Subject: Radio-controlled load dollies for substations and pump halls

Dear all,

We buy plant-handling equipment for a group of public electricity and water utilities. Our depots move transformers, switchgear and pump sets of up to 20 t through narrow halls, today with winches and people standing close to the load. We want a battery-powered, motorized load dolly that one person drives by radio from at least 30 m away.

The machine rests on three points. Your dolly carries 10 t at one of them and tows the rest, which stands on two follower skates that we own. Their load faces are 168 mm above the floor, and yours must match. The dolly has to slide under a machine jacked to 190 mm, and must not exceed 850 x 600 mm or 120 kg. It must turn on the spot under load, climb, descend and hold on 5% ramps, and reach 7 m/min on the level. Floors are sealed concrete, often wet or gritty, and must not be scored.

One battery should last six hours of rigging work, about a quarter of it moving. Crews must be able to change it without tools. Our 48 V chargers have two-pole SB50 connectors. The remote's stop must not depend on software, nor be defeated by one failed contact.

We expect to call off 150 a year. The tender is scored on price and upkeep: our ceiling is 18,000 euros each, and depot fitters must be able to get wearing parts such as bearings and seals from ordinary suppliers.

The maker is a machining and sheet-metal shop. Nothing longer than half a metre can stand on end on its mills, and there is money for small tooling only, not for a die or pattern the size of the dolly.

Regards,
Plant Procurement

# The design

**Ten tonnes under 168 mm**

The load face is fixed at 168 mm, so height rules everything. Ten tonnes is 98.1 kN, or 24.5 kN on each of four rollers. One axle would tip, so I need two. Two wide rollers instead of four would each see 49 kN.

For turning, steered wheels would need four more drives and their bearings in the same height. I leave steering out. A pair of rollers sits at each end of a long frame, 612 mm apart, and the load plate on top turns freely. When the two ends run at different speeds, the frame turns beneath the load.

The rollers are as large as the height allows: 152.4 mm, in wells that are open through a deck at 154 mm. Fingers could be drawn in there, so a flat stainless sheet, 2.3 mm thick, covers each well. With the load plate at 167, the foot of a ramp leaves 13 - 0.05 x 178 = 4 mm between the deck's edge and the load. The cover's screw heads reach 4.5 mm above the deck, but stand at most 150 mm out, where 5.5 are left. Steel rollers would score the floor, so each has an 8 mm polyurethane tread on a steel core.

**What each roller must pull**

I assume 2% rolling resistance. On a 5% ramp, 20,000 x 9.81 x 0.07 / 4 x 0.0762 m gives 262 N m a roller. Turning on the spot is worse. With a friction of 0.7, the rollers slide sideways at 81 mm from the middle and are driven at 306 mm: 0.7 x 24.5 kN x 81/306 x 0.0762 m is about 347 N m. Scrub across the tread's width brings my estimate to 435, and turning on the ramp to about 620. Both are still to be tested.

A gearbox rated for 500 N m is commonly about 150 mm square, and the space between belly and roof is 117 mm. A spur gear beside the axle fails too, because two motors will not fit side by side at that distance. So the drive is coaxial: a 60 mm, 48 V servo of 1.6 N m, a stock 80:1 planetary reducer, and a last planetary stage inside the roller. That stage has a sun of 18 teeth, three planets of 30 and a ring of 78 cut in the core, which is 4.33:1. The total is 347:1.

This gives 1.6 x 347 x 0.9 = 499 N m rated, with the current limited to 640 N m. The reducer then sees 499 / 4.33 = 115 N m against its 120, and about 150 at the limit against 190. At 6,000 rpm the roller turns at 17.3 rpm, or 8.3 m/min. A special gearmotor would save parts, but 600 a year is unlikely to bring it inside an 18,000 euro dolly. The shop makes only the last stage.

Each motor carries a 1.6 N m spring brake. That is 555 N m at the roller, against the ramp's 20,000 x 9.81 x 0.05 / 4 x 0.0762 = 187.

**A hub that comes apart**

The planets must go in between two ends of a fixed axle, so the axle is split into a spindle and an outer hub, both 7075 aluminium. Three M8 screws join them through posts between the planets, and a 12 mm spring pin round each screw takes the shear. Two 85 x 120 x 23 taper bearings stand back to back, 61 mm between centres. In a turn the floor pushes sideways with 17 kN, 76 mm below the axle. That adds 17 x 76 / 61 = 21 kN to one bearing's 12, so the worse one sees 33 kN besides the thrust; its life is to be tested. Bearings and seals are catalogue parts, as the tender wants.

The core is 42CrMo4, turned from tube, with the ring gear broached and both cup seats ground in one chucking. Sun and planets are case-hardened 16MnCr5. I estimate 1,360 N/mm² on the sun's flanks at the current limit, which rules out softer gears.

The spindle's 96 mm wide flange slides up into a slot in the frame. Payload presses it against the slot's roof, and the flat sides take the torque. A cap closes each pair of slots, and its jack screws stop the flanges rattling. A 25 mm shoulder screw holds the outer end. It bears on 9.5 mm of the 14 mm end wall: 12,300 / (25 x 9.5) = 52 N/mm². In a turn up to 17 x 76 / 124 = 10 kN comes on top, which makes about 95. An end plate covers both screw heads.

**The frame and its swivel**

At mid-span the bending moment is at most 98.1 x 0.612 / 4 = 15 kN m. I estimate the frame at 25 kg in 7050-T7451 aluminium. The same shape in steel would weigh about 70 and break the mass limit. A welded steel box could be thinner, but would warp and need all the same seats machined afterwards. A casting needs a pattern of the size that the brief excludes. So the frame is milled from one block. Its 750 mm cannot stand on the mill, so the end walls are drilled lying flat, through a jig that locates in the spindle slots.

A rib, a boss and a spine under the deck carry the plate's load outward. I estimate a peak stress of 190 N/mm² and an axle tilt of 4 mrad. Over half a tread that tilt is 0.19 mm, so the treads are crowned by 0.2. In a block 140 mm thick, 7075-T6 yields at only about 260, and 260 / 190 = 1.37 is too low where 1.5 is usual. The block is therefore 7050-T7451, dearer but good for about 400: 400 / 190 = 2.1.

The load plate is hard-chromed 42CrMo4 with six hardened gripper studs. A hard steel base rests on their tips, and tips 4.5 mm above a plate at 168 would hold it that much higher than the followers do. So the plate lies at 167, and the tips stand 1 mm above it. The plate turns on a 110 x 145 needle thrust bearing, 12 mm high; a ball bearing of that size is 25 high and would leave 7 mm of the boss under it instead of 20. A bronze bush takes the towing force: 13.7 kN / (40 x 30) = 11 N/mm². A screwed ring keeps the plate in.

**Battery, power and the stop**

Opposite drives leave only 14 mm between them, and a 10 mm web stands there. The battery therefore goes outside, in a sheet-steel housing on the rear wall. The pack slides in on acetal guides to a blind-mate connector, behind a door with a quarter-turn latch. Its SB50 plug lies flat on the end behind the door, below a webbing strap.

The pack holds 48 V x 25 Ah = 1.2 kWh. Full load on the level needs 3.9 kN x 0.138 m/s / 0.9 = 600 W, so 1.5 hours take 0.9 kWh. Motor losses and electronics come out of the rest.

Power passes an 80 A fuse and two contactors in series to four servo drives under the deck. Each of the receiver's two safety contacts feeds one contactor coil, and either one opens the 24 V rail that holds the brakes off. No software stands between. Downhill, 5.9 kN x 0.138 m/s returns 0.8 kW before the gears' losses, which an 800 W resistor on the frame burns when the cells cannot take it.

No cable crosses a moving joint. Supply leads pass the rear wall in one grommet, and the loom runs along the middle of the bay, between the gearmotors. The aerial sits on the housing's acetal end, since steel would screen it.

The sheets of housing and pack are laser-cut and bent, and the door and well covers are cut flat, with no press tools. Only small tools are needed, such as the tread's mould and the lifting rings' forging dies.

**Putting it together, and getting back in**

Swivel and lifting rings go in first, then the housing and the electrics. Each roller is built with its gearmotor as a unit and enters from below; shoulder screws, caps, end plates, well covers, lid and bottom cover follow. The lid gives access to the main fuses, receiver and dock. The branch fuses are behind the bottom cover, and a motor comes out only with its roller unit. Both come from the low height but count against upkeep, so it stays open whether the depots can work that way; the buyer has not been heard on it yet.

**Check against the brief**

- 10 t carried, 20 t moved: to be tested by proof load; the frame stress is an estimate.
- Load face 168 mm: met, unloaded, under a hard steel base, which rests on the studs' tips at 167 + 1 = 168. A base that they sink into sits 1 mm low, and their grip is to be tested. Under 10 t the frame also sags and the treads give: how much has to be worked out, and the plate's height corrected to suit the followers. Entry under 190 mm: met, 168 over the studs.
- 850 x 600 mm: met, 763 x 515 with screw heads. 120 kg: met, about 103.
- 7 m/min: met, 8.3.
- 5% ramp: met in torque, 262 N m needed and 499 rated; holding 555 against 187. Missed at the foot of a ramp: the plate cannot tilt, so most of the load may come on two rollers. To load all four, the load plate must be split by a shallow ball joint that tilts 3°; whether its 27 mm allow this has to be worked out. The rollers' load there, grip on a wet ramp, and a long descent with a full battery are to be tested.
- Turning on the spot: to be tested, 435 against 499. On the ramp, 620 against 640 leaves almost nothing: the buyer must say whether crews turn there, and if so the drives need a higher current limit, for which the gears must be recalculated.
- Six hours: to be tested; the margin is thin. Motor losses, electronics, ramps and turns have to be added up first, and if they take more than the 0.3 kWh left, the pack must grow.
- Battery change without tools: met, but the latch's knob is only 13 mm across, and must get a wing if gloved fingers cannot turn it. So that nobody draws the pack out by its plug, it has the strap to pull and carry it by, with 68 x 15 mm for the fingers and more once it is pulled.
- SB50 charging: the plug can be reached with the pack drawn out; in its housing the rear wall leaves only 57 mm in front of the plug's mouth, too tight for the charger's 48 mm plug and its lead. Still to be asked is whether the chargers stop at the 54.6 V of 13 lithium cells in series, and whether their connectors have the same colour key.
- Stop: met in layout, with two contacts and two contactors; the assessment is to be done.
- 30 m radio range, wet or gritty floors and unmarked concrete: to be tested. The bottom cover has no gasket, as its six screws, none of them across the ends, would not press one tight. It is bedded in soft sealant to keep floor water off the electrics, and fitters must renew this whenever they open the cover.
- Wearing parts from ordinary suppliers: met for bearings and seals. The treads are no catalogue part, and in TPU only the shop could mould them anew. They are of cast polyurethane, which ordinary wheel re-coating firms can renew on the cores; its load is to be tested.
- 18,000 euros: not costed, which has to be done before release. Stock drives, no steering and bent sheet serve it.

Ground clearance is only 13 mm, so loose cables and door sills need care, and I need the height of the halls' sills from the buyer.

The ball joint is not yet in the model that follows, and it holds up the release.

design.py (build123d, millimetres) builds the pieces and their assembly, and ends with product, the parts list, where each made piece names the folder of its shop programs. Its other words: bodies: what moves as one, the first standing still; joins: how the copies of a body hold; joints: a tree, each at 0 in the pose drawn; stops: copies that meet at the end of a range; couples: gears, screws, belts and cables; rolls: how it runs on the floor; cables: drawn only; order: each copy with the way it comes from, and how far; show: about six seconds of the product at work; along: threaded on before the wire is fixed; carries: the load of its use; yearly: how many are made in a year; spec: the ratings, loads, sizes and flows of such a product; drives: what moves each axis; tools: tool points with their payload; tolerances: datums, sizes and fits that matter, by piece. Part 1 of 3:

FILE: design.py
"""Radio-controlled machinery skate: four driven rollers, a free load plate and a slide-in battery.

It carries 10 t on its plate, and moves a machine of 20 t whose other half stands on two follower skates.
"""
import math
from functools import cache

from build123d import *


SIDES = (-1, 1)
UP = (Align.CENTER, Align.CENTER, Align.MIN)
DOWN = (Align.CENTER, Align.CENTER, Align.MAX)

# Frame: x is travel, with the battery at +x; y runs along the axles
FRAME_W, FRAME_L, BELLY_Z, DECK_Z = 356, 750, 15, 154
CORNER_R, TOP_R, BELLY_EDGE_R = 25, 12, 4
BELLY_FLAT_X, BELLY_R = 95, 150
WELL_X, WELL_Y0, WELL_Y1, WELL_CHAMFER = 164, 252, 361, 1
POCKET_R = 10
BAY_X, BAY_Y, ROOF_Z, ROOF_FILLET = 158, 232, 132, 3.05  # drive bay
RIB_Z, RIB_W, BOSS_R, SPINE_Z, SPINE_W, SPINE_FILLET = 108, 72, 82, 125, 96, 7.94  # cross rib and boss under the swivel, and the spine that runs out from them
WEB_Z, WEB_W, PAD_Z, PAD_W, PAD_L, PAD_R = 40, 10, 84, 90, 144, 15  # web and pad between the motors, which keep the swivel's seat flat
PILLAR_X, PILLAR_W, PILLAR_R = 141, 19, 6  # pillars for the cover screws

# Rollers
WHEEL_D, WHEEL_W, WHEEL_X, WHEEL_Y, TREAD_EDGE_R = 152.4, 95, 81.25, 306, 3
AXLE_Z = WHEEL_D / 2
TREAD_CROWN = 0.2  # keeps the load off the tread's inner edge when the frame sags
CORE_D, CORE_W = 136.4, 101  # the core stands out of the tread, so that the mould centres it by both ends
CORE_GROOVE_W, CORE_GROOVE_DEPTH, CORE_GROOVE_ZS = 4, 1, [18 * k for k in range(-2, 3)]  # key the tread against the scrub of a turn

# Hub: z runs outward along the axle from the roller's middle, y points up
MODULE, SUN_TEETH, PLANET_TEETH, RING_TEETH, BACKLASH = 1.25, 18, 30, 78, 0.06
GEAR_W, RING_TIP_D, PLANET_CHAMFER, SUN_LEAD_IN = 30, 95, 1, (3, 2)  # the lead-in is so deep and so long
CARRIER_R = MODULE * (SUN_TEETH + PLANET_TEETH) / 2
PLANET_ANGLES, POST_ANGLES = (270, 30, 150), (90, 210, 330)
PLANET_ROOM_R, POST_SCREW_R, POST_D, POST_Z = 21.5, 31.5, 84, GEAR_W / 2 + 1.1
PIN_D, PIN_L, PIN_HOLE_DEPTH, NEEDLE_D, NEEDLE_W = 12, 50, 9.5, 16, 13  # two needle cages K 12x16x13 a planet
DOWEL_D, DOWEL_L, DOWEL_WALL, DOWEL_CHAMFER = 12, 16, 1, 0.5  # a spring pin ISO 13337 round each hub screw carries shear and torque from hub to post
DOWEL_DEPTH, HUB_DOWEL_DEPTH, CARRIER_POSITION = DOWEL_L / 2, DOWEL_L / 2 + 0.5, 0.02
PLANET_BORE = NEEDLE_D + 0.03  # the needles run in it, with about 0.02 of play on an m6 pin
BEARING_BORE, BEARING_D, BEARING_Z0, BEARING_Z1, CUP_SHOULDER_D = 85, 120, 19, 42, 112  # tapered roller bearing 32917: its cage has 4 to the ring gear, and a puller finds a lip on its cup
JOURNAL_D = BEARING_BORE - 0.02
SHIM_D, SHIM_T = 105, 1  # shim DIN 988, picked from 0.4 to 1.6 for 0.02 to 0.1 of end float before the outer seal goes in
PIN_SEAT_D, CUP_SEAT_D = PIN_D - 0.03, BEARING_D - 0.05  # press fits of the bought parts
SEAL_BORE, SEAL_D, SEAL_Z0, SEAL_W = 95, 125, 42.5, 8  # radial shaft seal
FLANGE_Z0, FLANGE_Z1, FLAT, LOW_FLAT, SPINDLE_BORE = BAY_Y - WHEEL_Y, WELL_Y0 - WHEEL_Y + 1, 48, 42, 38
FLANGE_D = 137  # the blank, from which the flats leave a full rectangle that closes the slot
SLOT_W = 2 * FLAT + 0.1
HUB_Z1, HUB_SCREW_Z, HUB_COUNTERBORE = WELL_Y1 - WHEEL_Y, 30, 14.5
AXLE_D, AXLE_FLOOR_Z, AXLE_HEAD_D, AXLE_SINK_D, AXLE_THREAD, AXLE_TIP_Z, AXLE_RELIEF_D, AXLE_RELIEF_W = 25, 40, 33, 34, 16, 20, 13, 4
AXLE_KEY, AXLE_KEY_DEPTH, AXLE_SOCKET_DEPTH, END_Z = 12, 9, 11, FRAME_L / 2 - WHEEL_Y
SLEEVE_D, SLEEVE_Z0, SLEEVE_Z1, SLEEVE_DEPTH, SLEEVE_CHAMFER, NECK_D = 34, -69, -30, 36, 3, 19  # neck and chamfer let the hob run out
NECK_R = 2  # root radius where the neck meets the sleeve
SHAFT_D, KEY_W, KEY_L, KEY_Z, KEYWAY_R, KEYWAY_L, SET_SCREW_Z = 20, 6, 28, -53, 12.8, 31, -52  # key DIN 6885
RUN_OUT_D = 7  # cross hole in which the blind keyway ends
REDUCER_RATIO, REDUCER_D, REDUCER_L, REDUCER_FLANGE, REDUCER_FLANGE_T, REDUCER_PCD = 80, 80, 105, 90, 10, 100  # size 80 gearbox flange
PILOT_H, PILOT_DEPTH, O_RING_BORE, O_RING_CORD = 3, 4.2, 76, 1.5  # the O-ring under the pilot is squeezed by a fifth
MOTOR_SIDE, MOTOR_FLANGE_T, MOTOR_PCD, MOTOR_PILOT, MOTOR_SHAFT = 60, 7, 70, 50, 14  # 60 mm servo flange
STATOR_L, BRAKE_L, ENCODER_L = 66, 32, 22
MOTOR_Z = FLANGE_Z0 - REDUCER_L
MOTOR_PLUG_Y, ENCODER_PLUG_Y, MOTOR_PLUG_H = 86, 19, 14
MOTOR_NM, MOTOR_TOP_RPM, EFFICIENCY = 1.6, 6000, 0.9  # full torque to 3000 rpm and full power beyond; the efficiency is that of reducer and hub together
RATIO = REDUCER_RATIO * RING_TEETH / SUN_TEETH  # gives 8.3 m/min, and 499 N m a roller up to half that speed
# A roller is asked for 263 N m by 20 t on a 5% slope, 435 by the scrub of a turn on the spot under 10 t on dry concrete, and 620 by both at once
PEAK_NM = 640  # at the roller: the drive's current limit, which puts 152 N m on the reducer, 1360 N/mm2 on the sun's flanks and 350 on the planets' roots
CAP_X, CAP_Z, CAP_Y, CAP_W = 146, AXLE_Z - LOW_FLAT - 0.2, (BAY_Y + WELL_Y0) / 2, 19.6
JACK_SCREW_L = 16  # presses its spindle against the slot's roof, where the load bears; it is set to 2 N m
CAP_SCREW_XS, CAP_SEAT_Z = (-137.5, 0, 137.5), 29

# End plates: they lie on the walls, which have no recess
PLATE_W, PLATE_H, PLATE_T, PLATE_R, PLATE_PITCH = 262, 100, 6.35, 10, 76.2
PLATE_CHAMFER, PLATE_SINK_D = 1, 17.9
PLATE_SCREWS = [(s * WHEEL_X + a * PLATE_PITCH / 2, b * PLATE_PITCH / 2) for s in SIDES for a in SIDES for b in SIDES]

# Swivel
LOAD_D, LOAD_Z, LOAD_FLAT_D, LOAD_CROWN = 127, 167, 80, 1.6
STUD_D, STUD_R, STUD_FLOOR_Z, STUD_TIP_Z, STUD_COUNT, STUD_ANGLE = 8, 51, 156.5, 168, 5, 36  # a hard base rests on the tips, level with the followers
SWIVEL_RING_D, SWIVEL_RING_BORE, SWIVEL_RING_T, SWIVEL_SCREW_R, SWIVEL_SCREW_COUNT, SWIVEL_SINK_D = 174, 135, 6, 78, 8, 9
# The needles run outside the studs: 10 t on one stud loads the worst of them to half of their static 620 kN
THRUST_BORE, THRUST_D, THRUST_Z, THRUST_RACE_T, THRUST_NEEDLE_D, THRUST_WASHER_T = 110, 145, 128, 7, 4, 1  # needle thrust bearing AXK 110145
THRUST_SEAT_D = THRUST_D + 0.4
STEM_D, STEM_Z, BUSH_D, BUSH_L, BUSH_FLOOR_Z = 40, 97, 46, 30, 94  # bush ISO 4379, with room under it for a puller

# Lifting rings: each points at the swivel
ANCHOR_X, ANCHOR_Y, ANCHOR_D, ANCHOR_H, ANCHOR_SCREW_U, ANCHOR_CHAMFER = 137, 172, 45, 16, 12.5, 1.5
RING_POCKET_Z, RING_GAP, RING_POCKET_R, GROOVE_W, GROOVE_H = 141, 1.2, 6.5, 11.2, 11
BAR_D, LOOP_CORNER_R, LOOP_CORNER_V, LOOP_TIP_U, LOOP_TIP_R, RING_SWING = 10, 7.5, 22, 50, 13, 97
BAR_Z = RING_POCKET_Z + BAR_D / 2 + 0.1

# Bottom cover: each screw at (y, angle up the belly's arc)
COVER_L, COVER_T, COVER_ANGLE = 498, 1.9, 30
COVER_SCREWS = ((-201.5, 23), (0, 27), (201.5, 23))

# Well covers: flat sheets on the deck, screwed down on the wall between bay and well
WELL_COVER_X, WELL_COVER_Y0, WELL_COVER_Y1, WELL_COVER_T, WELL_COVER_XS = WELL_X + 3, 230, WELL_Y1 + 3, 2.28, (-150, -50, 50, 150)

# Lamps: two in the front wall and one over each roller
LAMP_Y, LAMP_Z, LAMP_D, LAMP_THREAD = 139, 50, 17, 12
STRIP_YS, STRIP_SCREW_Z, STRIP_L, STRIP_T = (281, 331), 141, 86, 1.52
STRIP_TOP_Z, STRIP_KNEE_Z, STRIP_LEG, STRIP_BEND = 149, 126, 17, 55
STRIP_Y = sum(STRIP_YS) / 2
WIRE_HOLE_X, WIRE_HOLE_Z, WIRE_HOLE_D, WIRE_HOLE_SLOPE = 146, 121, 6, 25

# Battery housing
SHEET_T, BEND_R, LID_R = 1.9, 2, 8
BOX_X0, BOX_X1, BOX_Y, BOX_Z0, BOX_Z1, BOX_KNEE_X = FRAME_W / 2, 333, 350, 52, 147.5, 308
WALL_GAP, WALL_SPACER_D = 2.5, 18  # the tray stands off the frame, and the lid hooks into that gap
TRAY_X0, TRAY_X1, TRAY_FRONT_Z, TRAY_REAR_Z = BOX_X0 + WALL_GAP, BOX_X1 - SHEET_T, 144, 132
LID_X0, LID_FRONT_Z, LID_REAR_Z = TRAY_X0 - SHEET_T - 0.2, 134, 76
FLOOR_Z = BOX_Z0 + SHEET_T
WALL_SCREWS = [(y, z) for y, _ in COVER_SCREWS[::2] for z in (84, 122)]  # at two pillars only, which sag alike under load
DRIVER_HOLE = 8  # in the tray's rear wall, under the lid
LID_SCREW_PITCH, LID_SCREW_ZS = 94, (84, 115)
LID_SCREWS = [((k - 3.5) * LID_SCREW_PITCH, LID_SCREW_ZS[k % 2]) for k in range(8)]
GROMMET_Y, GROMMET_Z, GROMMET_D = 168, 112, 26
END_T, END_GAP, HORN_AT, HORN_THREAD = 9.53, 0.6, (216, 102), 30
BUTTON_AT, BUTTON_THREAD, AERIAL_AT, AERIAL_THREAD = (313, 102), 16, (270, 102), 12
END_SCREWS = [(x, z) for x in (200, 290) for z in (66, 134)]
BRACKET_X0, BRACKET_X1, BRACKET_STOP_Z, BRACKET_TOP_Z = 186, 303, 102, 143
BRACKET_WINDOW = (194, 78, 295, 125)
BRACKET_RIVETS = [(x, y) for x in (205, 285) for y in (158, 328)]
RECEIVER_AT, RECEIVER_PITCH, FUSE_AT, FUSE_PITCH = (270, 270), 88, (212, 250), 48
GUIDE_W, GUIDE_H, GUIDE_BED, GUIDE_LIP, GUIDE_SCREW_X = 18, 9.5, 6.6, 4, 11
GUIDE_L, GUIDE_SCREW_PITCH, GUIDE_PLAY = 480, 132, 0.8
GUIDE_RAMP, GUIDE_TIP, GUIDE_FLARE, GUIDE_NOSE = 24, 0.8, 25, 0.6  # take in a pack that comes 5 low or 4 aside

# Door
DOOR_T, DOOR_Y, DOOR_Z0, DOOR_SWING = 2.28, -352, 52.6, 118
HINGE_X0, HINGE_L, HINGE_R, LEAF_T, LEAF_W = 180, 127, 3, 1.5, 17
HINGE_Y, HINGE_Z = DOOR_Y + LEAF_T - HINGE_R, BOX_Z0 - HINGE_R
RIVET_XS, DOOR_RIVET_Z, TRAY_RIVET_Y, RIVET_HOLE = [192.7 + 25.4 * k for k in range(5)], 59, -342, 3.1
LATCH_X, LATCH_Z, LATCH_D, KEEPER_Y, KEEPER_D = 315, 107, 12, -342.5, 7.1

# Battery pack, built about the middle of its underside
PACK_W, PACK_L, PACK_H, PACK_T, PACK_R, PACK_FLANGE = 112, 470, 83, 1.52, 1.6, 17
PACK_END_T, PACK_END_R = 2.28, 2.3
PACK_X, PACK_Y, PACK_Z = 245, -97, FLOOR_Z + GUIDE_BED
PACK_INSIDE = PACK_W - 2 * PACK_T
PACK_SCREW_INSET, PACK_SCREW_Z, PACK_SCREW_ZS = 11.5, 8.5, (12, 42, 72)
PACK_SCREW_YS = [42 * k for k in range(-5, 6)]
PLUG_X, PLUG_Z, PLUG_L, PLUG_W, PLUG_T, POLE_PITCH, PLUG_SCREW_PITCH, PLUG_HOLE = 3, 24, 48, 35, 16, 16, 19, 3.6  # charging connector SB50
PACK_WIRE_X, PACK_WIRE_HOLE = -41, 9
STRAP_X, STRAP_Z, STRAP_W, STRAP_T, STRAP_H = 42, 60, 25, 2, 17  # the door leaves 20 for the strap
CELLS_X, CELLS_Y, CELLS_W, CELLS_L, CELLS_H, BMS_AT, BMS_PITCH = 0, 14, 88, 380, 76, (14, -203), 40
DUCT_W, DUCT_BORE = 9, 6.5  # for the main lead, along the cell block
CELL_SCREWS = [(CELLS_X + x, CELLS_Y + y) for x in (-24, 24) for y in (-184, 184)]
DOCK_Z, DOCK_W, DOCK_H, DOCK_PITCH, DOCK_GAP, DOCK_NOSE = 24, 34, 16, 50, 6, 12  # blind-mate connector
STOP_Y = PACK_Y + PACK_L / 2 + DOCK_GAP

# Electrics under the deck
PANEL_W, PANEL_L, PANEL_T, PANEL_Y, PANEL_R = 78, 128, 9.53, 155, 5  # comes out between the reducers
PANEL_Z = SPINE_Z - PANEL_T
PANEL_SCREWS = [(x, y) for x in (-32, 32) for y in (-26, 56)]
BUS_Y, BUS_PITCH, CONTACTOR_YS, CONTACTOR_PITCH = 108, 66, (193, 150), 48
POWER_HOLES = [(s * p / 2, y) for y, p in ((BUS_Y, BUS_PITCH), *((y, CONTACTOR_PITCH) for y in CONTACTOR_YS)) for s in SIDES]
RESISTOR_Y, CONVERTER_Y, PAD_PITCH = 39, -39, 66  # both lie on the pad, which takes their heat
PAD_SCREWS = [(s * PAD_PITCH / 2, y) for y in (RESISTOR_Y, CONVERTER_Y) for s in SIDES]
BOARD_W, BOARD_L, BOARD_T, BOARD_Y, STANDOFF_H = 76, 104, 1.6, -160, 8
BOARD_HOLES = [(a * 33.5, b * 47.5) for a in SIDES for b in SIDES]
BOARD_Z = SPINE_Z - STANDOFF_H
SOCKETS = {  # the middle of each latching socket on the board, and its poles; no other plug fits the contactors' two rows
    "drive 1": (32, -34, 5), "drive 2": (-32, -34, 5), "drive 3": (32, 34, 5), "drive 4": (-32, 34, 5),
    "well lamp 1": (32, -19, 2), "well lamp 2": (-32, -19, 2), "well lamp 3": (32, 19, 2), "well lamp 4": (-32, 19, 2),
    "front lamp 1": (32, -7, 2), "front lamp 2": (32, 7, 2), "horn": (-32, -7, 2),
    "contactors": (20, 45, 6), "supply": (4, 46, 3), "receiver": (-13, 46, 6)}
SERVO_X, SERVO_Y, SERVO_W, SERVO_L, SERVO_H, SERVO_PITCH = 140, 86, 28, 72, 58, 82
SERVO_PLUGS = {"encoder": -29, "resistor": -15, "motor": 0, "signal": 15, "power": 29}

PITCH = {3: 0.5, 4: 0.7, 5: 0.8, 6: 1, 8: 1.25, 16: 2}
TAP_DRILL = {3: 2.5, 4: 3.3, 5: 4.2, 6: 5, 8: 6.8, 16: 14}
CLEARANCE = {3: 3.4, 4: 4.5, 5: 5.5, 6: 6.6, 8: 9}
CLINCH = {3: (6.3, 4.2, 1.5), 4: (7.9, 5.4, 2), 5: (8.7, 6.4, 2)}
DRILL_POINT = 0.3
THREAD_DEPTH = {"swivel ring": 8, "well cover": 10, "panel": 12, "unit": 10, "board": 7, "cap": 13, "cover": 12, "housing": 14, "post": 24, "reducer": 14, "plug": 10}


def polar(r, degrees):
    return r * math.cos(math.radians(degrees)), r * math.sin(math.radians(degrees))


def square_pattern(pcd):
    return [polar(pcd / 2, 45 + 90 * k) for k in range(4)]


def facing(origin, outward, x_dir=None):
    """A place whose +z points along outward."""
    return Location(Plane(origin, x_dir, outward) if x_dir else Plane(origin, z_dir=outward))


def half_section(points):
    """The sketch of a round piece, from (radius, z) points."""
    with BuildSketch(Plane.XZ) as sketch:
        with BuildLine():
            Polyline(*points, close=True)
        make_face()
    return sketch.sketch


def turned(points):
    with BuildPart() as body:
        revolve(half_section(points), Axis.Z)
    return body.part


@cache
def drilled(d, depth):
    """A blind hole down from z = 0, with its drill point."""
    return turned([(0, 0), (d / 2, 0), (d / 2, -depth), (0, -depth - DRILL_POINT * d)])


@cache
def tapped(d, depth):
    """A blind thread down from z = 0, drilled three pitches deeper."""
    core, floor = TAP_DRILL[d], -depth - 3 * PITCH[d]
    return turned([(0, 0), (d / 2, 0), (d / 2, -depth), (core / 2, -depth), (core / 2, floor), (0, floor - DRILL_POINT * core)])


def bends_of(corners, radii):
    """For each inner corner of a path: the centre of its round, and the two points where that leaves the legs."""
    points, rounds = [Vector(*p) for p in corners], []
    for a, b, c, r in zip(points, points[1:], points[2:], radii):
        back, on = (a - b).normalized(), (c - b).normalized()
        half = math.radians(back.get_angle(on)) / 2
        rounds.append((b + (back + on).normalized() * (r / math.sin(half)), b + back * (r / math.tan(half)), b + on * (r / math.tan(half))))
    return rounds


def folded(corners, thickness, radii, plane):
    """The section of a folded sheet. The corners lie on its outside and run anticlockwise; radii are inside radii."""
    rounds = bends_of(corners, [r + thickness for r in radii])
    first, last = Vector(*corners[0]), Vector(*corners[-1])
    inward = lambda k, end: (rounds[k][0] - rounds[k][end]).normalized()
    with BuildSketch(plane) as sketch:
        with BuildLine():
            for depth in (0, thickness):
                here = first + inward(0, 1) * depth
                for k, (centre, start, end) in enumerate(rounds):
                    Line(here, start + inward(k, 1) * depth)
                    here = end + inward(k, 2) * depth
                    RadiusArc(start + inward(k, 1) * depth, here, -(radii[k] + thickness - depth))
                Line(here, last + inward(-1, 2) * depth)
            Line(first, first + inward(0, 1) * thickness)
            Line(last, last + inward(-1, 2) * thickness)
        make_face()
    return sketch.sketch


def gear_outline(teeth, root_r, tip_r, thinning):
    """Involute teeth of 20 degrees, the first on +x."""
    pitch_r = MODULE * teeth / 2
    base_r = pitch_r * math.cos(math.radians(20))
    roll = lambda r: math.degrees(math.tan(a := math.acos(min(base_r / r, 1))) - a)
    half = lambda r: math.degrees((math.pi * MODULE / 2 - thinning) / (2 * pitch_r)) + roll(pitch_r) - roll(r)
    low_r = max(root_r, base_r)
    at = lambda r, side, tooth=0: polar(r, 360 * tooth / teeth + side * half(r))
    with BuildLine() as tooth:
        for side in SIDES:
            ThreePointArc(at(low_r, side), at((low_r + tip_r) / 2, side), at(tip_r, side))
            if low_r > root_r:
                Line(at(root_r, side), at(low_r, side))
        RadiusArc(at(tip_r, -1), at(tip_r, 1), -tip_r)
        RadiusArc(at(root_r, 1), at(root_r, -1, 1), -root_r)
    with BuildSketch() as sketch:
        make_face([edge.rotate(Axis.Z, 360 * k / teeth) for k in range(teeth) for edge in tooth.edges()])
    return sketch.sketch


def spur_outline(teeth):
    return gear_outline(teeth, MODULE * (teeth / 2 - 1.25), MODULE * (teeth / 2 + 1), BACKLASH)


def ring_gaps():
    return gear_outline(RING_TEETH, RING_TIP_D / 2, MODULE * (RING_TEETH / 2 + 1.25), -BACKLASH)


def belly_z(x):
    """The height of the frame's underside."""
    return BELLY_Z + BELLY_R - math.sqrt(BELLY_R ** 2 - max(abs(x) - BELLY_FLAT_X, 0) ** 2)


def on_belly(side, y, angle, out=0):
    """A place on the underside's arc, or so far outside it, facing outward."""
    across, down = polar(1, 90 - angle)
    return facing((side * (BELLY_FLAT_X + (BELLY_R + out) * across), y, BELLY_Z + BELLY_R - (BELLY_R + out) * down), (side * across, 0, -down), (0, 1, 0))


def belly_section():
    """All that lies above the underside, seen along the axles."""
    edge = FRAME_W / 2 + 5
    with BuildSketch(Plane.XZ) as sketch:
        with BuildLine():
            Polyline((edge, belly_z(edge)), (edge, 2 * DECK_Z), (-edge, 2 * DECK_Z), (-edge, belly_z(edge)))
            RadiusArc((-edge, belly_z(edge)), (-BELLY_FLAT_X, BELLY_Z), -BELLY_R)
            Line((-BELLY_FLAT_X, BELLY_Z), (BELLY_FLAT_X, BELLY_Z))
            RadiusArc((BELLY_FLAT_X, BELLY_Z), (edge, belly_z(edge)), -BELLY_R)
        make_face()
    return sketch.sketch


def bay_outline(z):
    """The drive bay at a height: first the web parts it, then the pad, rib and boss narrow it, and the spine parts it again."""
    with BuildSketch() as sketch:
        Rectangle(2 * BAY_X, 2 * BAY_Y)
        with Locations([(s * BAY_X, y) for s in SIDES for y, _ in COVER_SCREWS]):
            RectangleRounded(2 * (BAY_X - PILLAR_X), PILLAR_W, PILLAR_R, mode=Mode.SUBTRACT)
        across = RIB_W if z >= RIB_Z else WEB_W
        if z >= WEB_Z:
            Rectangle(FRAME_W, across, mode=Mode.SUBTRACT)
        if z >= PAD_Z:
            RectangleRounded(PAD_W, PAD_L, PAD_R, mode=Mode.SUBTRACT)
        if z >= RIB_Z:
            Circle(BOSS_R, mode=Mode.SUBTRACT)
        if z >= SPINE_Z:
            Rectangle(SPINE_W, FRAME_L, mode=Mode.SUBTRACT)
        on = lambda at, width: abs(abs(at) - width / 2) < 0.01
        fillet([v for v in sketch.vertices() if on(v.X, 2 * BAY_X) or on(v.Y, across) or z >= SPINE_Z and on(v.X, SPINE_W)], POCKET_R)
    return sketch.sketch


LEG_ANGLE = math.degrees(math.atan2(LOOP_TIP_U - LOOP_CORNER_R, LOOP_CORNER_V) - math.acos((LOOP_TIP_R - LOOP_CORNER_R) / math.hypot(LOOP_TIP_U - LOOP_CORNER_R, LOOP_CORNER_V)))


def loop_line(grow=0.0, corner_r=None):
    """The lifting ring's centre line, or a line so far outside it. The bar lies along y and the tip points to +x."""
    nx, ny = polar(1, 90 + LEG_ANGLE)
    reach = LOOP_TIP_U * nx + LOOP_TIP_R + grow
    base = (reach + grow * nx) / ny
    corner_r = corner_r or LOOP_CORNER_R + grow
    rounds = bends_of([(-grow, 0), (-grow, -base), (reach / nx, 0), (-grow, base), (-grow, 0)], (corner_r, LOOP_TIP_R + grow, corner_r))
    with BuildLine() as line:
        for (centre, start, end), before in zip(rounds, rounds[-1:] + rounds):
            Line(before[2], start)
            RadiusArc(start, end, -(centre - start).length)
    return line.wire()


def ring_pocket_outline():
    with BuildSketch() as sketch:
        add(Face(loop_line(BAR_D / 2 + RING_GAP, RING_POCKET_R)))
        Circle(ANCHOR_D / 2 + 0.5)
    return sketch.sketch


ANCHORS = [Location((a * ANCHOR_X, b * ANCHOR_Y, 0), (0, 0, math.degrees(math.atan2(-b * ANCHOR_Y, -a * ANCHOR_X)))) for b in SIDES for a in SIDES]
ANCHOR_SCREWS = [tuple((place * Pos(s * ANCHOR_SCREW_U, 0, 0)).position)[:2] for place in ANCHORS for s in SIDES]
SWIVEL_SCREWS = [polar(SWIVEL_SCREW_R, 360 * (k + 0.5) / SWIVEL_SCREW_COUNT) for k in range(SWIVEL_SCREW_COUNT)]
STUDS = [(0, 0), *(polar(STUD_R, STUD_ANGLE + 360 * k / STUD_COUNT) for k in range(STUD_COUNT))]
DECK_PANEL_SCREWS = [(x, PANEL_Y + y) for x, y in PANEL_SCREWS]
DECK_BOARD_SCREWS = [(x, BOARD_Y + y) for x, y in BOARD_HOLES]
DECK_SERVO_SCREWS = [(a * SERVO_X, b * SERVO_Y + c * SERVO_PITCH / 2) for b in SIDES for a in SIDES for c in SIDES]
WIRE_HOLES = [facing((a * WIRE_HOLE_X, b * WELL_Y0, WIRE_HOLE_Z), (0, b * polar(1, WIRE_HOLE_SLOPE)[0], polar(1, WIRE_HOLE_SLOPE)[1])) for b in SIDES for a in SIDES]
ENDS = [facing((0, s * FRAME_L / 2, AXLE_Z), (0, s, 0), (1, 0, 0)) for s in SIDES]


def make_frame():
    with BuildPart() as frame:
        # Outside
        with BuildSketch():
            RectangleRounded(FRAME_W, FRAME_L, CORNER_R)
        extrude(amount=DECK_Z)
        fillet(frame.edges().group_by(Axis.Z)[-1], TOP_R)
        extrude(belly_section(), amount=FRAME_L, both=True, mode=Mode.INTERSECT)
        under = [f for f in frame.faces() if f.normal_at().Z < -0.5]
        fillet([e for f in under for e in f.edges() if abs(abs(e.center().X) - BELLY_FLAT_X) > 0.01], BELLY_EDGE_R)

        # Roller wells
        with BuildSketch():
            with Locations([(0, s * (WELL_Y0 + WELL_Y1) / 2) for s in SIDES]):
                RectangleRounded(2 * WELL_X, WELL_Y1 - WELL_Y0, POCKET_R)
        extrude(amount=DECK_Z, mode=Mode.SUBTRACT)
        chamfer([e for w in frame.faces().sort_by(Axis.Z)[-1].inner_wires() for e in w.edges()], WELL_CHAMFER)

        # Drive bay, and the slots that take the spindles and their caps
        for z, top in ((BELLY_Z, WEB_Z), (WEB_Z, PAD_Z), (PAD_Z, RIB_Z)):
            extrude(bay_outline(z), amount=top, dir=(0, 0, 1), mode=Mode.SUBTRACT)
        for z, top, r in ((RIB_Z, SPINE_Z, SPINE_FILLET), (SPINE_Z, ROOF_Z, ROOF_FILLET)):
            with BuildPart(mode=Mode.SUBTRACT) as under_deck:
                extrude(bay_outline(z), amount=top, dir=(0, 0, 1))
                fillet(under_deck.edges().group_by(Axis.Z)[-1], r)
        with Locations([(0, s * CAP_Y) for s in SIDES]):
            Box(2 * CAP_X, WELL_Y0 - BAY_Y + 2, CAP_Z, align=UP, mode=Mode.SUBTRACT)
            with Locations([(s * WHEEL_X, 0) for s in SIDES]):
                Box(SLOT_W, WELL_Y0 - BAY_Y + 2 * SPINE_FILLET, AXLE_Z + FLAT, align=UP, mode=Mode.SUBTRACT)

        # Swivel seats
        with Locations((0, 0, DECK_Z)):
            Cylinder(SWIVEL_RING_D / 2, SWIVEL_RING_T, align=DOWN, mode=Mode.SUBTRACT)
            Cylinder(THRUST_SEAT_D / 2, DECK_Z - THRUST_Z, align=DOWN, mode=Mode.SUBTRACT)
            Cylinder(BUSH_D / 2, DECK_Z - BUSH_FLOOR_Z, align=DOWN, mode=Mode.SUBTRACT)
        with Locations((0, 0, THRUST_Z)):
            Cone(BUSH_D / 2, BUSH_D / 2 + 0.5, 0.5, align=DOWN, mode=Mode.SUBTRACT)
        with Locations([(x, y, DECK_Z - SWIVEL_RING_T) for x, y in SWIVEL_SCREWS]):
            add(tapped(4, THREAD_DEPTH["swivel ring"]), mode=Mode.SUBTRACT)

        # Well cover threads
        with Locations([(x, s * CAP_Y, DECK_Z) for s in SIDES for x in WELL_COVER_XS]):
            add(tapped(4, THREAD_DEPTH["well cover"]), mode=Mode.SUBTRACT)

        # Lifting ring pockets
        with BuildSketch(Plane.XY.offset(RING_POCKET_Z)):
            with Locations(ANCHORS):
                add(ring_pocket_outline())
        extrude(amount=DECK_Z - RING_POCKET_Z, mode=Mode.SUBTRACT)
        with Locations([(x, y, ROOF_Z) for x, y in ANCHOR_SCREWS]):
            Cylinder(CLEARANCE[8] / 2, DECK_Z - ROOF_Z, align=UP, mode=Mode.SUBTRACT)

        # End walls: plate screws and axle seats
        wall = FRAME_L / 2 - WELL_Y1
        with Locations(ENDS):
            with Locations(PLATE_SCREWS):
                Cylinder(8 / 2, wall, align=DOWN, mode=Mode.SUBTRACT)
            with Locations([(a * WHEEL_X, 0) for a in SIDES]):
                CounterSinkHole(AXLE_D / 2, AXLE_SINK_D / 2, wall, 90)

        # Long walls: lamp threads, housing screws and cable way
        with Locations([facing((a * FRAME_W / 2, b * y, STRIP_SCREW_Z), (a, 0, 0)) for a in SIDES for b in SIDES for y in STRIP_YS]):
            Cylinder(4 / 2, FRAME_W / 2 - WELL_X, align=DOWN, mode=Mode.SUBTRACT)
        with Locations([facing((-FRAME_W / 2, s * LAMP_Y, LAMP_Z), (-1, 0, 0)) for s in SIDES]):
            Cylinder(LAMP_THREAD / 2, FRAME_W / 2 - BAY_X, align=DOWN, mode=Mode.SUBTRACT)
        with Locations([facing((FRAME_W / 2, y, z), (1, 0, 0)) for y, z in WALL_SCREWS]):
            add(tapped(6, THREAD_DEPTH["housing"]), mode=Mode.SUBTRACT)
        with Locations(facing((FRAME_W / 2, GROMMET_Y, GROMMET_Z), (1, 0, 0))):
            Cylinder(GROMMET_D / 2, FRAME_W / 2 - BAY_X, align=DOWN, mode=Mode.SUBTRACT)
        with Locations(WIRE_HOLES):
            Cylinder(WIRE_HOLE_D / 2, 54, mode=Mode.SUBTRACT)

        # Threads from below
        with Locations([facing((x, y, SPINE_Z), (0, 0, -1)) for x, y in DECK_PANEL_SCREWS]):
            add(tapped(5, THREAD_DEPTH["panel"]), mode=Mode.SUBTRACT)
        with Locations([facing((x, y, ROOF_Z), (0, 0, -1)) for x, y in DECK_SERVO_SCREWS] + [facing((x, y, PAD_Z), (0, 0, -1)) for x, y in PAD_SCREWS]):
            add(tapped(4, THREAD_DEPTH["unit"]), mode=Mode.SUBTRACT)
        with Locations([facing((x, y, SPINE_Z), (0, 0, -1)) for x, y in DECK_BOARD_SCREWS]):
            add(tapped(3, THREAD_DEPTH["board"]), mode=Mode.SUBTRACT)
        with Locations([facing((x, s * CAP_Y, CAP_Z), (0, 0, -1)) for s in SIDES for x in CAP_SCREW_XS]):
            add(tapped(6, THREAD_DEPTH["cap"]), mode=Mode.SUBTRACT)
        with Locations([on_belly(s, y, angle) for s in SIDES for y, angle in COVER_SCREWS]):
            add(tapped(5, THREAD_DEPTH["cover"]), mode=Mode.SUBTRACT)
    return frame.part


def make_end_plate():
    with BuildPart() as plate:
        with BuildSketch():
            RectangleRounded(PLATE_W, PLATE_H, PLATE_R)
        extrude(amount=PLATE_T)
        chamfer(plate.edges().group_by(Axis.Z)[-1], PLATE_CHAMFER)
        with Locations([(x, y, PLATE_T) for x, y in PLATE_SCREWS]):
            CounterSinkHole(CLEARANCE[8] / 2, PLATE_SINK_D / 2, counter_sink_angle=90)
    return plate.part


# The core's bore from its face to the gear, as (radius, z)
CORE_BORE = [(SEAL_D / 2 + 0.6, CORE_W / 2), (SEAL_D / 2, CORE_W / 2 - 1), (SEAL_D / 2, SEAL_Z0), (BEARING_D / 2 + 0.6, SEAL_Z0), (CUP_SEAT_D / 2, SEAL_Z0 - 1),
             (CUP_SEAT_D / 2, BEARING_Z0), (CUP_SHOULDER_D / 2, BEARING_Z0), (CUP_SHOULDER_D / 2, GEAR_W / 2), (RING_TIP_D / 2 - 0.2, GEAR_W / 2)]


def core_grooves():
    """The section of the grooves, which the tread fills."""
    with BuildSketch(Plane.XZ) as sketch:
        with Locations([(CORE_D / 2 - CORE_GROOVE_DEPTH / 2, z) for z in CORE_GROOVE_ZS]):
            Rectangle(CORE_GROOVE_DEPTH, CORE_GROOVE_W)
    return sketch.sketch


def make_wheel_core():
    """The roller's steel core is also the ring gear"""
    half = [(CORE_D / 2, CORE_W / 2), *CORE_BORE]
    with BuildPart() as core:
        revolve(half_section(half + [(r, -z) for r, z in half[::-1]]), Axis.Z)
        revolve(core_grooves(), Axis.Z, mode=Mode.SUBTRACT)
        extrude(ring_gaps(), amount=GEAR_W, both=True, mode=Mode.SUBTRACT)
    return core.part


def make_tread():
    edge_r, half = WHEEL_D / 2 - TREAD_CROWN, WHEEL_W / 2
    with BuildPart() as tread:
        with BuildSketch(Plane.XZ) as section:
            with BuildLine():
                Polyline((edge_r, half), (CORE_D / 2, half), (CORE_D / 2, -half), (edge_r, -half))
                ThreePointArc((edge_r, -half), (WHEEL_D / 2, 0), (edge_r, half))
            make_face()
            fillet(section.vertices().group_by(Axis.X)[-1], TREAD_EDGE_R)
        revolve(axis=Axis.Z)
        revolve(core_grooves(), Axis.Z)
    return tread.part


SPINDLE_OUTSIDE = [(POST_D / 2 - 1, POST_Z), (POST_D / 2, POST_Z - 1), (POST_D / 2, -POST_Z), (JOURNAL_D / 2, -POST_Z - 1.5), (JOURNAL_D / 2, -BEARING_Z1),
                   (SEAL_BORE / 2 - 0.8, -BEARING_Z1), (SEAL_BORE / 2, -BEARING_Z1 - 2), (SEAL_BORE / 2, FLANGE_Z1), (FLANGE_D / 2, FLANGE_Z1), (FLANGE_D / 2, FLANGE_Z0)]
SPINDLE_INSIDE = [(REDUCER_D / 2 + 0.5, FLANGE_Z0), (REDUCER_D / 2, FLANGE_Z0 + 0.5), (REDUCER_D / 2, FLANGE_Z0 + PILOT_DEPTH), (SPINDLE_BORE / 2, FLANGE_Z0 + PILOT_DEPTH), (SPINDLE_BORE / 2, POST_Z)]


def dowel_seat(depth):
    """A reamed counterbore down from z = 0, with its lead-in."""
    return turned([(0, 0), (DOWEL_D / 2 + DOWEL_CHAMFER, 0), (DOWEL_D / 2, -DOWEL_CHAMFER), (DOWEL_D / 2, -depth), (0, -depth)])


def make_spindle():
    """The inner half of the fixed axle, with the posts that reach between the planets"""
    with BuildPart() as spindle:
        revolve(half_section(SPINDLE_OUTSIDE + SPINDLE_INSIDE), Axis.Z)
        with BuildSketch(Plane.XY.offset(FLANGE_Z0)):
            Circle(FLANGE_D)
            with Locations((0, (FLAT - LOW_FLAT) / 2)):
                Rectangle(2 * FLAT, FLAT + LOW_FLAT, mode=Mode.SUBTRACT)
        extrude(amount=FLANGE_Z1 - FLANGE_Z0, mode=Mode.SUBTRACT)
        with Locations([(*polar(CARRIER_R, a), -POST_Z) for a in PLANET_ANGLES]):
            Cylinder(PLANET_ROOM_R, 2 * POST_Z, align=UP, mode=Mode.SUBTRACT)
            add(drilled(PIN_SEAT_D, PIN_HOLE_DEPTH), mode=Mode.SUBTRACT)
        with Locations([(*polar(POST_SCREW_R, a), POST_Z) for a in POST_ANGLES]):
            add(tapped(8, THREAD_DEPTH["post"]), mode=Mode.SUBTRACT)
            add(dowel_seat(DOWEL_DEPTH), mode=Mode.SUBTRACT)
        with Locations([facing((x, y, FLANGE_Z0), (0, 0, -1)) for x, y in square_pattern(REDUCER_PCD)]):
            add(tapped(6, THREAD_DEPTH["reducer"]), mode=Mode.SUBTRACT)
    return spindle.part


SHIM_Z = BEARING_Z1 + SHIM_T
HUB_OUTSIDE = [(JOURNAL_D / 2 - 0.6, POST_Z), (JOURNAL_D / 2, POST_Z + 1.5), (JOURNAL_D / 2, SHIM_Z), (SEAL_BORE / 2 - 0.8, SHIM_Z), (SEAL_BORE / 2, SHIM_Z + 1.5),
               (SEAL_BORE / 2, HUB_Z1 - 3), (SEAL_BORE / 2 - 1.5, HUB_Z1)]
HUB_INSIDE = [(AXLE_D / 2 + 0.8, HUB_Z1), (AXLE_D / 2, HUB_Z1 - 0.8), (AXLE_D / 2, AXLE_FLOOR_Z), (AXLE_THREAD / 2, AXLE_FLOOR_Z), (AXLE_THREAD / 2, POST_Z)]
HUB_PIN_HOLE, HUB_PIN_CHAMFER = PIN_D + 0.03, 1


def make_outer_hub():
    """The outer half of the fixed axle"""
    with BuildPart() as hub:
        revolve(half_section(HUB_OUTSIDE + HUB_INSIDE), Axis.Z)
        with Locations([(*polar(POST_SCREW_R, a), HUB_Z1) for a in POST_ANGLES]):
            CounterBoreHole(CLEARANCE[8] / 2, HUB_COUNTERBORE / 2, HUB_Z1 - HUB_SCREW_Z)
        with Locations([facing((*polar(CARRIER_R, a), POST_Z), (0, 0, -1)) for a in PLANET_ANGLES]):
            add(drilled(HUB_PIN_HOLE, PIN_HOLE_DEPTH + 1), mode=Mode.SUBTRACT)
            Cone(HUB_PIN_HOLE / 2, HUB_PIN_HOLE / 2 + HUB_PIN_CHAMFER, HUB_PIN_CHAMFER, align=DOWN, mode=Mode.SUBTRACT)
        with Locations([facing((*polar(POST_SCREW_R, a), POST_Z), (0, 0, -1)) for a in POST_ANGLES]):
            add(dowel_seat(HUB_DOWEL_DEPTH), mode=Mode.SUBTRACT)
    return hub.part


AXLE_FIT_D, AXLE_SHOULDER_Z, AXLE_TOP_Z = AXLE_D - 0.03, AXLE_FLOOR_Z + 1, END_Z - 0.2
AXLE_RELIEF_Z, GREASE_PLUG_Z = AXLE_SHOULDER_Z - AXLE_RELIEF_W, AXLE_TOP_Z - AXLE_SOCKET_DEPTH
AXLE_OUTSIDE = [(AXLE_THREAD / 2 - 1.5, AXLE_TIP_Z), (AXLE_THREAD / 2, AXLE_TIP_Z + 1.5), (AXLE_THREAD / 2, AXLE_SHOULDER_Z), (AXLE_FIT_D / 2 - 1, AXLE_SHOULDER_Z), (AXLE_FIT_D / 2, AXLE_SHOULDER_Z + 1.5),
                *((d / 2, END_Z - (AXLE_SINK_D - d) / 2) for d in (AXLE_FIT_D, AXLE_HEAD_D)), (AXLE_HEAD_D / 2, AXLE_TOP_Z)]


def make_axle_pin():
    """A countersunk shoulder screw that carries the hub in the end wall and draws it against that wall. Its own thread jacks it out, and the hub is greased through it"""
    with BuildPart() as pin:
        revolve(half_section([(0, AXLE_TIP_Z), *AXLE_OUTSIDE, (0, AXLE_TOP_Z)]), Axis.Z)
        add(sleeve(AXLE_RELIEF_D, AXLE_D, AXLE_RELIEF_Z, AXLE_SHOULDER_Z), mode=Mode.SUBTRACT)
        with Locations((0, 0, AXLE_TOP_Z)):
            CounterBoreHole(TAP_DRILL[6] / 2, AXLE_KEY / 2 - 0.05, AXLE_SOCKET_DEPTH)
        with BuildSketch(Plane.XY.offset(AXLE_TOP_Z)):
            RegularPolygon(AXLE_KEY / 2 + 0.05, 6, major_radius=False)
        extrude(amount=-AXLE_KEY_DEPTH, mode=Mode.SUBTRACT)
        with Locations((0, 0, GREASE_PLUG_Z)):
            Cylinder(6 / 2, THREAD_DEPTH["plug"], align=DOWN, mode=Mode.SUBTRACT)
    return pin.part


SUN_TIP_D, PLANET_TIP_D, SUN_W = MODULE * (SUN_TEETH + 2), MODULE * (PLANET_TEETH + 2), GEAR_W + 1


def tooth_lead_in(tip_d, z, deep, long):
    """What a chamfer takes off the ends of the teeth, on the face at z."""
    inward = -math.copysign(long, z)
    return turned([(tip_d / 2 - deep, z), (tip_d / 2 + deep, z), (tip_d / 2 + deep, z + 2 * inward)])


def make_sun_shaft():
    """The sun, cut on a sleeve that is keyed to the reducer's shaft"""
    with BuildPart() as sun:
        revolve(half_section([(SHAFT_D / 2 + 0.5, SLEEVE_Z0), (SLEEVE_D / 2 - 0.5, SLEEVE_Z0), (SLEEVE_D / 2, SLEEVE_Z0 + 0.5), (SLEEVE_D / 2, SLEEVE_Z1 - SLEEVE_CHAMFER),
                              (SLEEVE_D / 2 - SLEEVE_CHAMFER, SLEEVE_Z1), (NECK_D / 2, SLEEVE_Z1), (NECK_D / 2, -SUN_W / 2),
                              (0, -SUN_W / 2), (0, SLEEVE_Z0 + SLEEVE_DEPTH), (SHAFT_D / 2, SLEEVE_Z0 + SLEEVE_DEPTH), (SHAFT_D / 2, SLEEVE_Z0 + 0.5)]), Axis.Z)
        fillet([e for e in sun.edges().filter_by(GeomType.CIRCLE) if abs(e.radius - NECK_D / 2) < 0.01 and abs(e.arc_center.Z - SLEEVE_Z1) < 0.01], NECK_R)
        extrude(spur_outline(SUN_TEETH), amount=SUN_W / 2, both=True)
        add(tooth_lead_in(SUN_TIP_D, SUN_W / 2, *SUN_LEAD_IN), mode=Mode.SUBTRACT)
        with Locations((0, 0, SLEEVE_Z0)):
            Box(KEYWAY_R, KEY_W, KEYWAY_L, align=(Align.MIN, Align.CENTER, Align.MIN), mode=Mode.SUBTRACT)
        with Locations(facing((0, 0, SLEEVE_Z0 + KEYWAY_L), (1, 0, 0))):
            Cylinder(RUN_OUT_D / 2, SLEEVE_D, align=UP, mode=Mode.SUBTRACT)
        with Locations(facing((0, 0, SET_SCREW_Z), (0, 1, 0))):
            Cylinder(5 / 2, SLEEVE_D, align=UP, mode=Mode.SUBTRACT)
    return sun.part


def make_planet():
    with BuildPart() as planet:
        extrude(spur_outline(PLANET_TEETH), amount=GEAR_W / 2, both=True)
        for s in SIDES:
            add(tooth_lead_in(PLANET_TIP_D, s * GEAR_W / 2, PLANET_CHAMFER, PLANET_CHAMFER), mode=Mode.SUBTRACT)
        Hole(PLANET_BORE / 2)
        chamfer([e for e in planet.edges().filter_by(GeomType.CIRCLE) if abs(e.radius - PLANET_BORE / 2) < 0.01], 0.5)
    return planet.part


CAP_COUNTERBORE = 11


def make_drive_cap():
    """Closes two spindle slots from below and ties the wall together"""
    with BuildPart() as cap:
        Box(2 * CAP_X - 0.4, CAP_W, CAP_Z, align=UP)
        extrude(belly_section(), amount=CAP_W, both=True, mode=Mode.INTERSECT)
        with Locations([facing((x, 0, 0), (0, 0, -1)) for x in CAP_SCREW_XS]):
            CounterBoreHole(CLEARANCE[6] / 2, CAP_COUNTERBORE / 2, CAP_SEAT_Z, CAP_Z)
        with GridLocations(2 * WHEEL_X, 0, 2, 1):
            Hole(8 / 2)
    return cap.part


STEM_FIT_D, SPIGOT_D, STUD_SEAT_D = STEM_D - 0.06, THRUST_BORE - 0.1, STUD_D - 0.03
NEEDLES_Z = THRUST_Z + THRUST_RACE_T
SPIGOT_Z, SHOULDER_Z = NEEDLES_Z + 0.5, NEEDLES_Z + THRUST_NEEDLE_D + THRUST_WASHER_T
COLLAR_Z = DECK_Z - SWIVEL_RING_T - 0.5  # the swivel ring keeps the plate in by this collar
LOAD_UNDER = [(STEM_FIT_D / 2 - 1, STEM_Z), (STEM_FIT_D / 2, STEM_Z + 1.5), (STEM_FIT_D / 2, SPIGOT_Z), (SPIGOT_D / 2 - 0.6, SPIGOT_Z), (SPIGOT_D / 2, SPIGOT_Z + 0.6),
              (SPIGOT_D / 2, SHOULDER_Z), (THRUST_D / 2 - 1, SHOULDER_Z), (THRUST_D / 2 - 0.5, SHOULDER_Z + 0.5), (THRUST_D / 2 - 0.5, COLLAR_Z)]
LOAD_TOP = [(LOAD_D / 2, COLLAR_Z), (LOAD_D / 2, LOAD_Z - LOAD_CROWN - 1), (LOAD_D / 2 - 1, LOAD_Z - LOAD_CROWN), (LOAD_FLAT_D / 2, LOAD_Z)]


def make_load_plate():
    with BuildPart() as plate:
        revolve(half_section([(0, STEM_Z), *LOAD_UNDER, *LOAD_TOP, (0, LOAD_Z)]), Axis.Z)
        with Locations([(x, y, LOAD_Z) for x, y in STUDS]):
            Cylinder(STUD_SEAT_D / 2, LOAD_Z - STUD_FLOOR_Z, align=DOWN, mode=Mode.SUBTRACT)
    return plate.part


SWIVEL_RING_FIT_D = SWIVEL_RING_D - 0.2


def make_swivel_ring():
    with BuildPart() as ring:
        Cylinder(SWIVEL_RING_FIT_D / 2, SWIVEL_RING_T, align=UP)
        Hole(SWIVEL_RING_BORE / 2)
        chamfer(ring.edges().filter_by(GeomType.CIRCLE).group_by(Axis.Z)[-1], 0.5)
        with Locations([(x, y, SWIVEL_RING_T) for x, y in SWIVEL_SCREWS]):
            CounterSinkHole(CLEARANCE[4] / 2, SWIVEL_SINK_D / 2, counter_sink_angle=90)
    return ring.part


def make_lifting_ring():
    with BuildPart() as ring:
        with BuildSketch(Plane.XZ):
            Circle(BAR_D / 2)
        sweep(path=loop_line())
    return ring.part


def make_ring_anchor():
    with BuildPart() as anchor:
        Cylinder(ANCHOR_D / 2, ANCHOR_H, align=UP)
        chamfer(anchor.edges().sort_by(Axis.Z)[-1], ANCHOR_CHAMFER)
        Box(GROOVE_W, 2 * ANCHOR_D, GROOVE_H, align=UP, mode=Mode.SUBTRACT)
        with GridLocations(2 * ANCHOR_SCREW_U, 0, 2, 1):
            Hole(8 / 2)
    return anchor.part


def make_well_cover():
    """Keeps fingers out of a roller well"""
    with BuildPart() as cover:
        with BuildSketch():
            with Locations((0, (WELL_COVER_Y0 + WELL_COVER_Y1) / 2)):
                RectangleRounded(2 * WELL_COVER_X, WELL_COVER_Y1 - WELL_COVER_Y0, POCKET_R + 3)
            with Locations([(x, CAP_Y) for x in WELL_COVER_XS]):
                Circle(CLEARANCE[4] / 2, mode=Mode.SUBTRACT)
        extrude(amount=WELL_COVER_T)
    return cover.part


def make_bottom_cover():
    centre_z = BELLY_Z + BELLY_R
    rim = lambda s, r: (s * (BELLY_FLAT_X + polar(r, 90 - COVER_ANGLE)[0]), centre_z - polar(r, 90 - COVER_ANGLE)[1])
    with BuildPart() as cover:
        with BuildSketch(Plane.XZ):
            with BuildLine():
                for r in (BELLY_R, BELLY_R + COVER_T):
                    Line((-BELLY_FLAT_X, centre_z - r), (BELLY_FLAT_X, centre_z - r))
                    for s in SIDES:
                        RadiusArc((s * BELLY_FLAT_X, centre_z - r), rim(s, r), -s * r)
                for s in SIDES:
                    Line(rim(s, BELLY_R), rim(s, BELLY_R + COVER_T))
            make_face()
        extrude(amount=COVER_L / 2, both=True)
        with Locations([on_belly(s, y, angle) for s in SIDES for y, angle in COVER_SCREWS]):
            Cylinder(CLEARANCE[6] / 2, 4 * COVER_T, mode=Mode.SUBTRACT)
    return cover.part


TRAY_SECTION = [(TRAY_X0, TRAY_FRONT_Z), (TRAY_X0, BOX_Z0), (BOX_KNEE_X, BOX_Z0), (TRAY_X1, BOX_Z0 + TRAY_X1 - BOX_KNEE_X), (TRAY_X1, TRAY_REAR_Z)]
LID_SECTION = [(BOX_X1, LID_REAR_Z), (BOX_X1, BOX_Z1), (LID_X0, BOX_Z1), (LID_X0, LID_FRONT_Z)]
GUIDE_REACH = PACK_W / 2 + GUIDE_LIP + GUIDE_PLAY
GUIDE_SCREWS = [(PACK_X + s * (GUIDE_REACH - GUIDE_SCREW_X), PACK_Y + (k - 1.5) * GUIDE_SCREW_PITCH) for s in SIDES for k in range(4)]
TRAY_FLOOR_HOLES = [(x, y, RIVET_HOLE) for x, y in (*((x, TRAY_RIVET_Y) for x in RIVET_XS), *BRACKET_RIVETS)] + [(x, y, CLEARANCE[3]) for x, y in GUIDE_SCREWS]
RECEIVER_SCREWS = [(RECEIVER_AT[0], RECEIVER_AT[1] + s * RECEIVER_PITCH / 2) for s in SIDES]
FUSE_SCREWS = [(FUSE_AT[0], FUSE_AT[1] + s * FUSE_PITCH / 2) for s in SIDES]
TRAY_FLOOR_HOLES += [(x, y, CLEARANCE[4]) for x, y in RECEIVER_SCREWS + FUSE_SCREWS]
TRAY_FRONT_HOLES = [(y, z, CLEARANCE[6]) for y, z in WALL_SCREWS] + [(GROMMET_Y, GROMMET_Z, GROMMET_D)]
TRAY_REAR_HOLES = [(y, z, CLINCH[5][1]) for y, z in LID_SCREWS] + [(y, z, DRIVER_HOLE) for y, z in WALL_SCREWS] + [(KEEPER_Y, LATCH_Z, KEEPER_D)]
LID_REAR_HOLES = [(y, z, CLEARANCE[6]) for y, z in LID_SCREWS]


def holes_on(plane, holes):
    """A sketch of round holes, each (u, v, diameter)."""
    with BuildSketch(plane) as sketch:
        for u, v, d in holes:
            with Locations((u, v)):
                Circle(d / 2)
    return sketch.sketch


def make_housing_tray():
    with BuildPart() as tray:
        extrude(folded(TRAY_SECTION, SHEET_T, [BEND_R] * 3, Plane.XZ), amount=BOX_Y, both=True)
        extrude(holes_on(Plane.XY.offset(BOX_Z0), TRAY_FLOOR_HOLES), amount=SHEET_T, mode=Mode.SUBTRACT)
        extrude(holes_on(Plane.YZ.offset(TRAY_X0), TRAY_FRONT_HOLES), amount=SHEET_T, mode=Mode.SUBTRACT)
        extrude(holes_on(Plane.YZ.offset(TRAY_X1), TRAY_REAR_HOLES), amount=-SHEET_T, mode=Mode.SUBTRACT)
    return tray.part


def make_housing_lid():
    with BuildPart() as lid:
        extrude(folded(LID_SECTION, SHEET_T, (LID_R, BEND_R), Plane.XZ), amount=BOX_Y, both=True)
        extrude(holes_on(Plane.YZ.offset(BOX_X1), LID_REAR_HOLES), amount=-SHEET_T, mode=Mode.SUBTRACT)
    return lid.part

def end_outline():
    """The inside of the housing, less a gap."""
    inset = SHEET_T + END_GAP
    x0, x1, z0, z1, knee = TRAY_X0 + inset, TRAY_X1 - inset, BOX_Z0 + inset, BOX_Z1 - inset, BOX_KNEE_X - inset * math.tan(math.pi / 8)
    with BuildSketch() as sketch:
        Polygon((x0, z0), (knee, z0), (x1, z0 + x1 - knee), (x1, z1), (x0, z1), align=None)
        corners = sketch.vertices().sort_by_distance((x1, z1))
        fillet(corners[1:], BEND_R + 1)
        fillet(sketch.vertices().sort_by_distance((x1, z1))[0], LID_R)
    return sketch.sketch


def make_housing_end():
    """Carries the horn, the aerial and the power button."""
    with BuildPart() as end:
        extrude(end_outline(), amount=END_T)
        extrude(holes_on(Plane.XY, [(*HORN_AT, HORN_THREAD), (*BUTTON_AT, BUTTON_THREAD), (*AERIAL_AT, AERIAL_THREAD), *((x, z, CLEARANCE[4]) for x, z in END_SCREWS)]), amount=END_T, mode=Mode.SUBTRACT)
    return end.part


BRACKET_SECTION = [(STOP_Y, BRACKET_STOP_Z), (STOP_Y, FLOOR_Z), (BOX_Y - END_T, FLOOR_Z), (BOX_Y - END_T, BRACKET_TOP_Z)]
BRACKET_FLOOR_HOLES = [(x, y, RIVET_HOLE) for x, y in BRACKET_RIVETS] + [(x, y, CLEARANCE[4]) for x, y in RECEIVER_SCREWS + FUSE_SCREWS]


def dock_cutout(plane, x, z):
    """The panel cut-out of the blind-mate connector."""
    with BuildSketch(plane) as sketch:
        with Locations((x, z)):
            RectangleRounded(DOCK_W + 0.6, DOCK_H + 0.6, 2)
            with GridLocations(DOCK_PITCH, 0, 2, 1):
                Circle(CLEARANCE[4] / 2)
    return sketch.sketch


def make_receiver_bracket():
    """Carries the pack's dock, the fuses, the receiver and the housing's end"""
    x0, z0, x1, z1 = BRACKET_WINDOW
    with BuildPart() as bracket:
        extrude(folded(BRACKET_SECTION, SHEET_T, [BEND_R] * 2, Plane.YZ.offset(BRACKET_X0)), amount=BRACKET_X1 - BRACKET_X0, dir=(1, 0, 0))
        extrude(holes_on(Plane.XY.offset(FLOOR_Z), BRACKET_FLOOR_HOLES), amount=SHEET_T, mode=Mode.SUBTRACT)
        with BuildSketch(Plane.XZ.offset(END_T - BOX_Y)):
            with Locations(((x0 + x1) / 2, (z0 + z1) / 2)):
                RectangleRounded(x1 - x0, z1 - z0, PANEL_R)
            with Locations(END_SCREWS):
                Circle(CLINCH[4][1] / 2)
        extrude(amount=SHEET_T, mode=Mode.SUBTRACT)
        extrude(dock_cutout(Plane.XZ.offset(-STOP_Y), PACK_X, PACK_Z + DOCK_Z), amount=-SHEET_T, mode=Mode.SUBTRACT)
    return bracket.part


BED_Y = GUIDE_L / 2 - GUIDE_RAMP
GUIDE_LIP_OUTLINE = [(0, -BED_Y), (GUIDE_NOSE, -BED_Y), (GUIDE_LIP, GUIDE_FLARE - BED_Y), (GUIDE_LIP, BED_Y - GUIDE_FLARE), (GUIDE_NOSE, BED_Y), (0, BED_Y)]


def make_battery_guide():
    """A ramp lifts the pack onto the bed, then the flared lip centres it; both ends are alike, so that one piece serves both sides"""
    half = GUIDE_L / 2
    with BuildPart() as guide:
        with BuildSketch(Plane.YZ):
            Polygon((-half, 0), (half, 0), (half, GUIDE_TIP), (BED_Y, GUIDE_BED), (-BED_Y, GUIDE_BED), (-half, GUIDE_TIP), align=None)
        extrude(amount=GUIDE_W)
        with BuildSketch(Plane.XY.offset(GUIDE_BED)):
            Polygon(*GUIDE_LIP_OUTLINE, align=None)
        extrude(amount=GUIDE_H - GUIDE_BED)
        with Locations((GUIDE_SCREW_X, 0)):
            with GridLocations(0, GUIDE_SCREW_PITCH, 1, 4):
                Hole(3 / 2)
    return guide.part


def door_outline():
    with BuildSketch() as sketch:
        Polygon((BOX_X0 + 1, DOOR_Z0), (BOX_KNEE_X + 1, DOOR_Z0), (BOX_X1, DOOR_Z0 + BOX_X1 - BOX_KNEE_X - 1), (BOX_X1, BOX_Z1), (BOX_X0 + 1, BOX_Z1), align=None)
        fillet(sketch.vertices().sort_by_distance((BOX_X1, BOX_Z1))[1:], 3)
        fillet(sketch.vertices().sort_by_distance((BOX_X1, BOX_Z1))[0], LID_R + SHEET_T)
        with Locations([(x, DOOR_RIVET_Z) for x in RIVET_XS]):
            Circle(RIVET_HOLE / 2, mode=Mode.SUBTRACT)
        with Locations((LATCH_X, LATCH_Z)):
            Circle(LATCH_D / 2 + 0.1, mode=Mode.SUBTRACT)
    return sketch.sketch


def make_door():
    with BuildPart() as door:
        extrude(door_outline(), amount=DOOR_T)
    return door.part


PACK_COVER_SECTION = [(PACK_W / 2, 0), (PACK_W / 2, PACK_H), (-PACK_W / 2, PACK_H), (-PACK_W / 2, 0)]
PACK_CHANNEL = [(-PACK_INSIDE / 2, PACK_FLANGE), (-PACK_INSIDE / 2, 0), (PACK_INSIDE / 2, 0), (PACK_INSIDE / 2, PACK_FLANGE)]
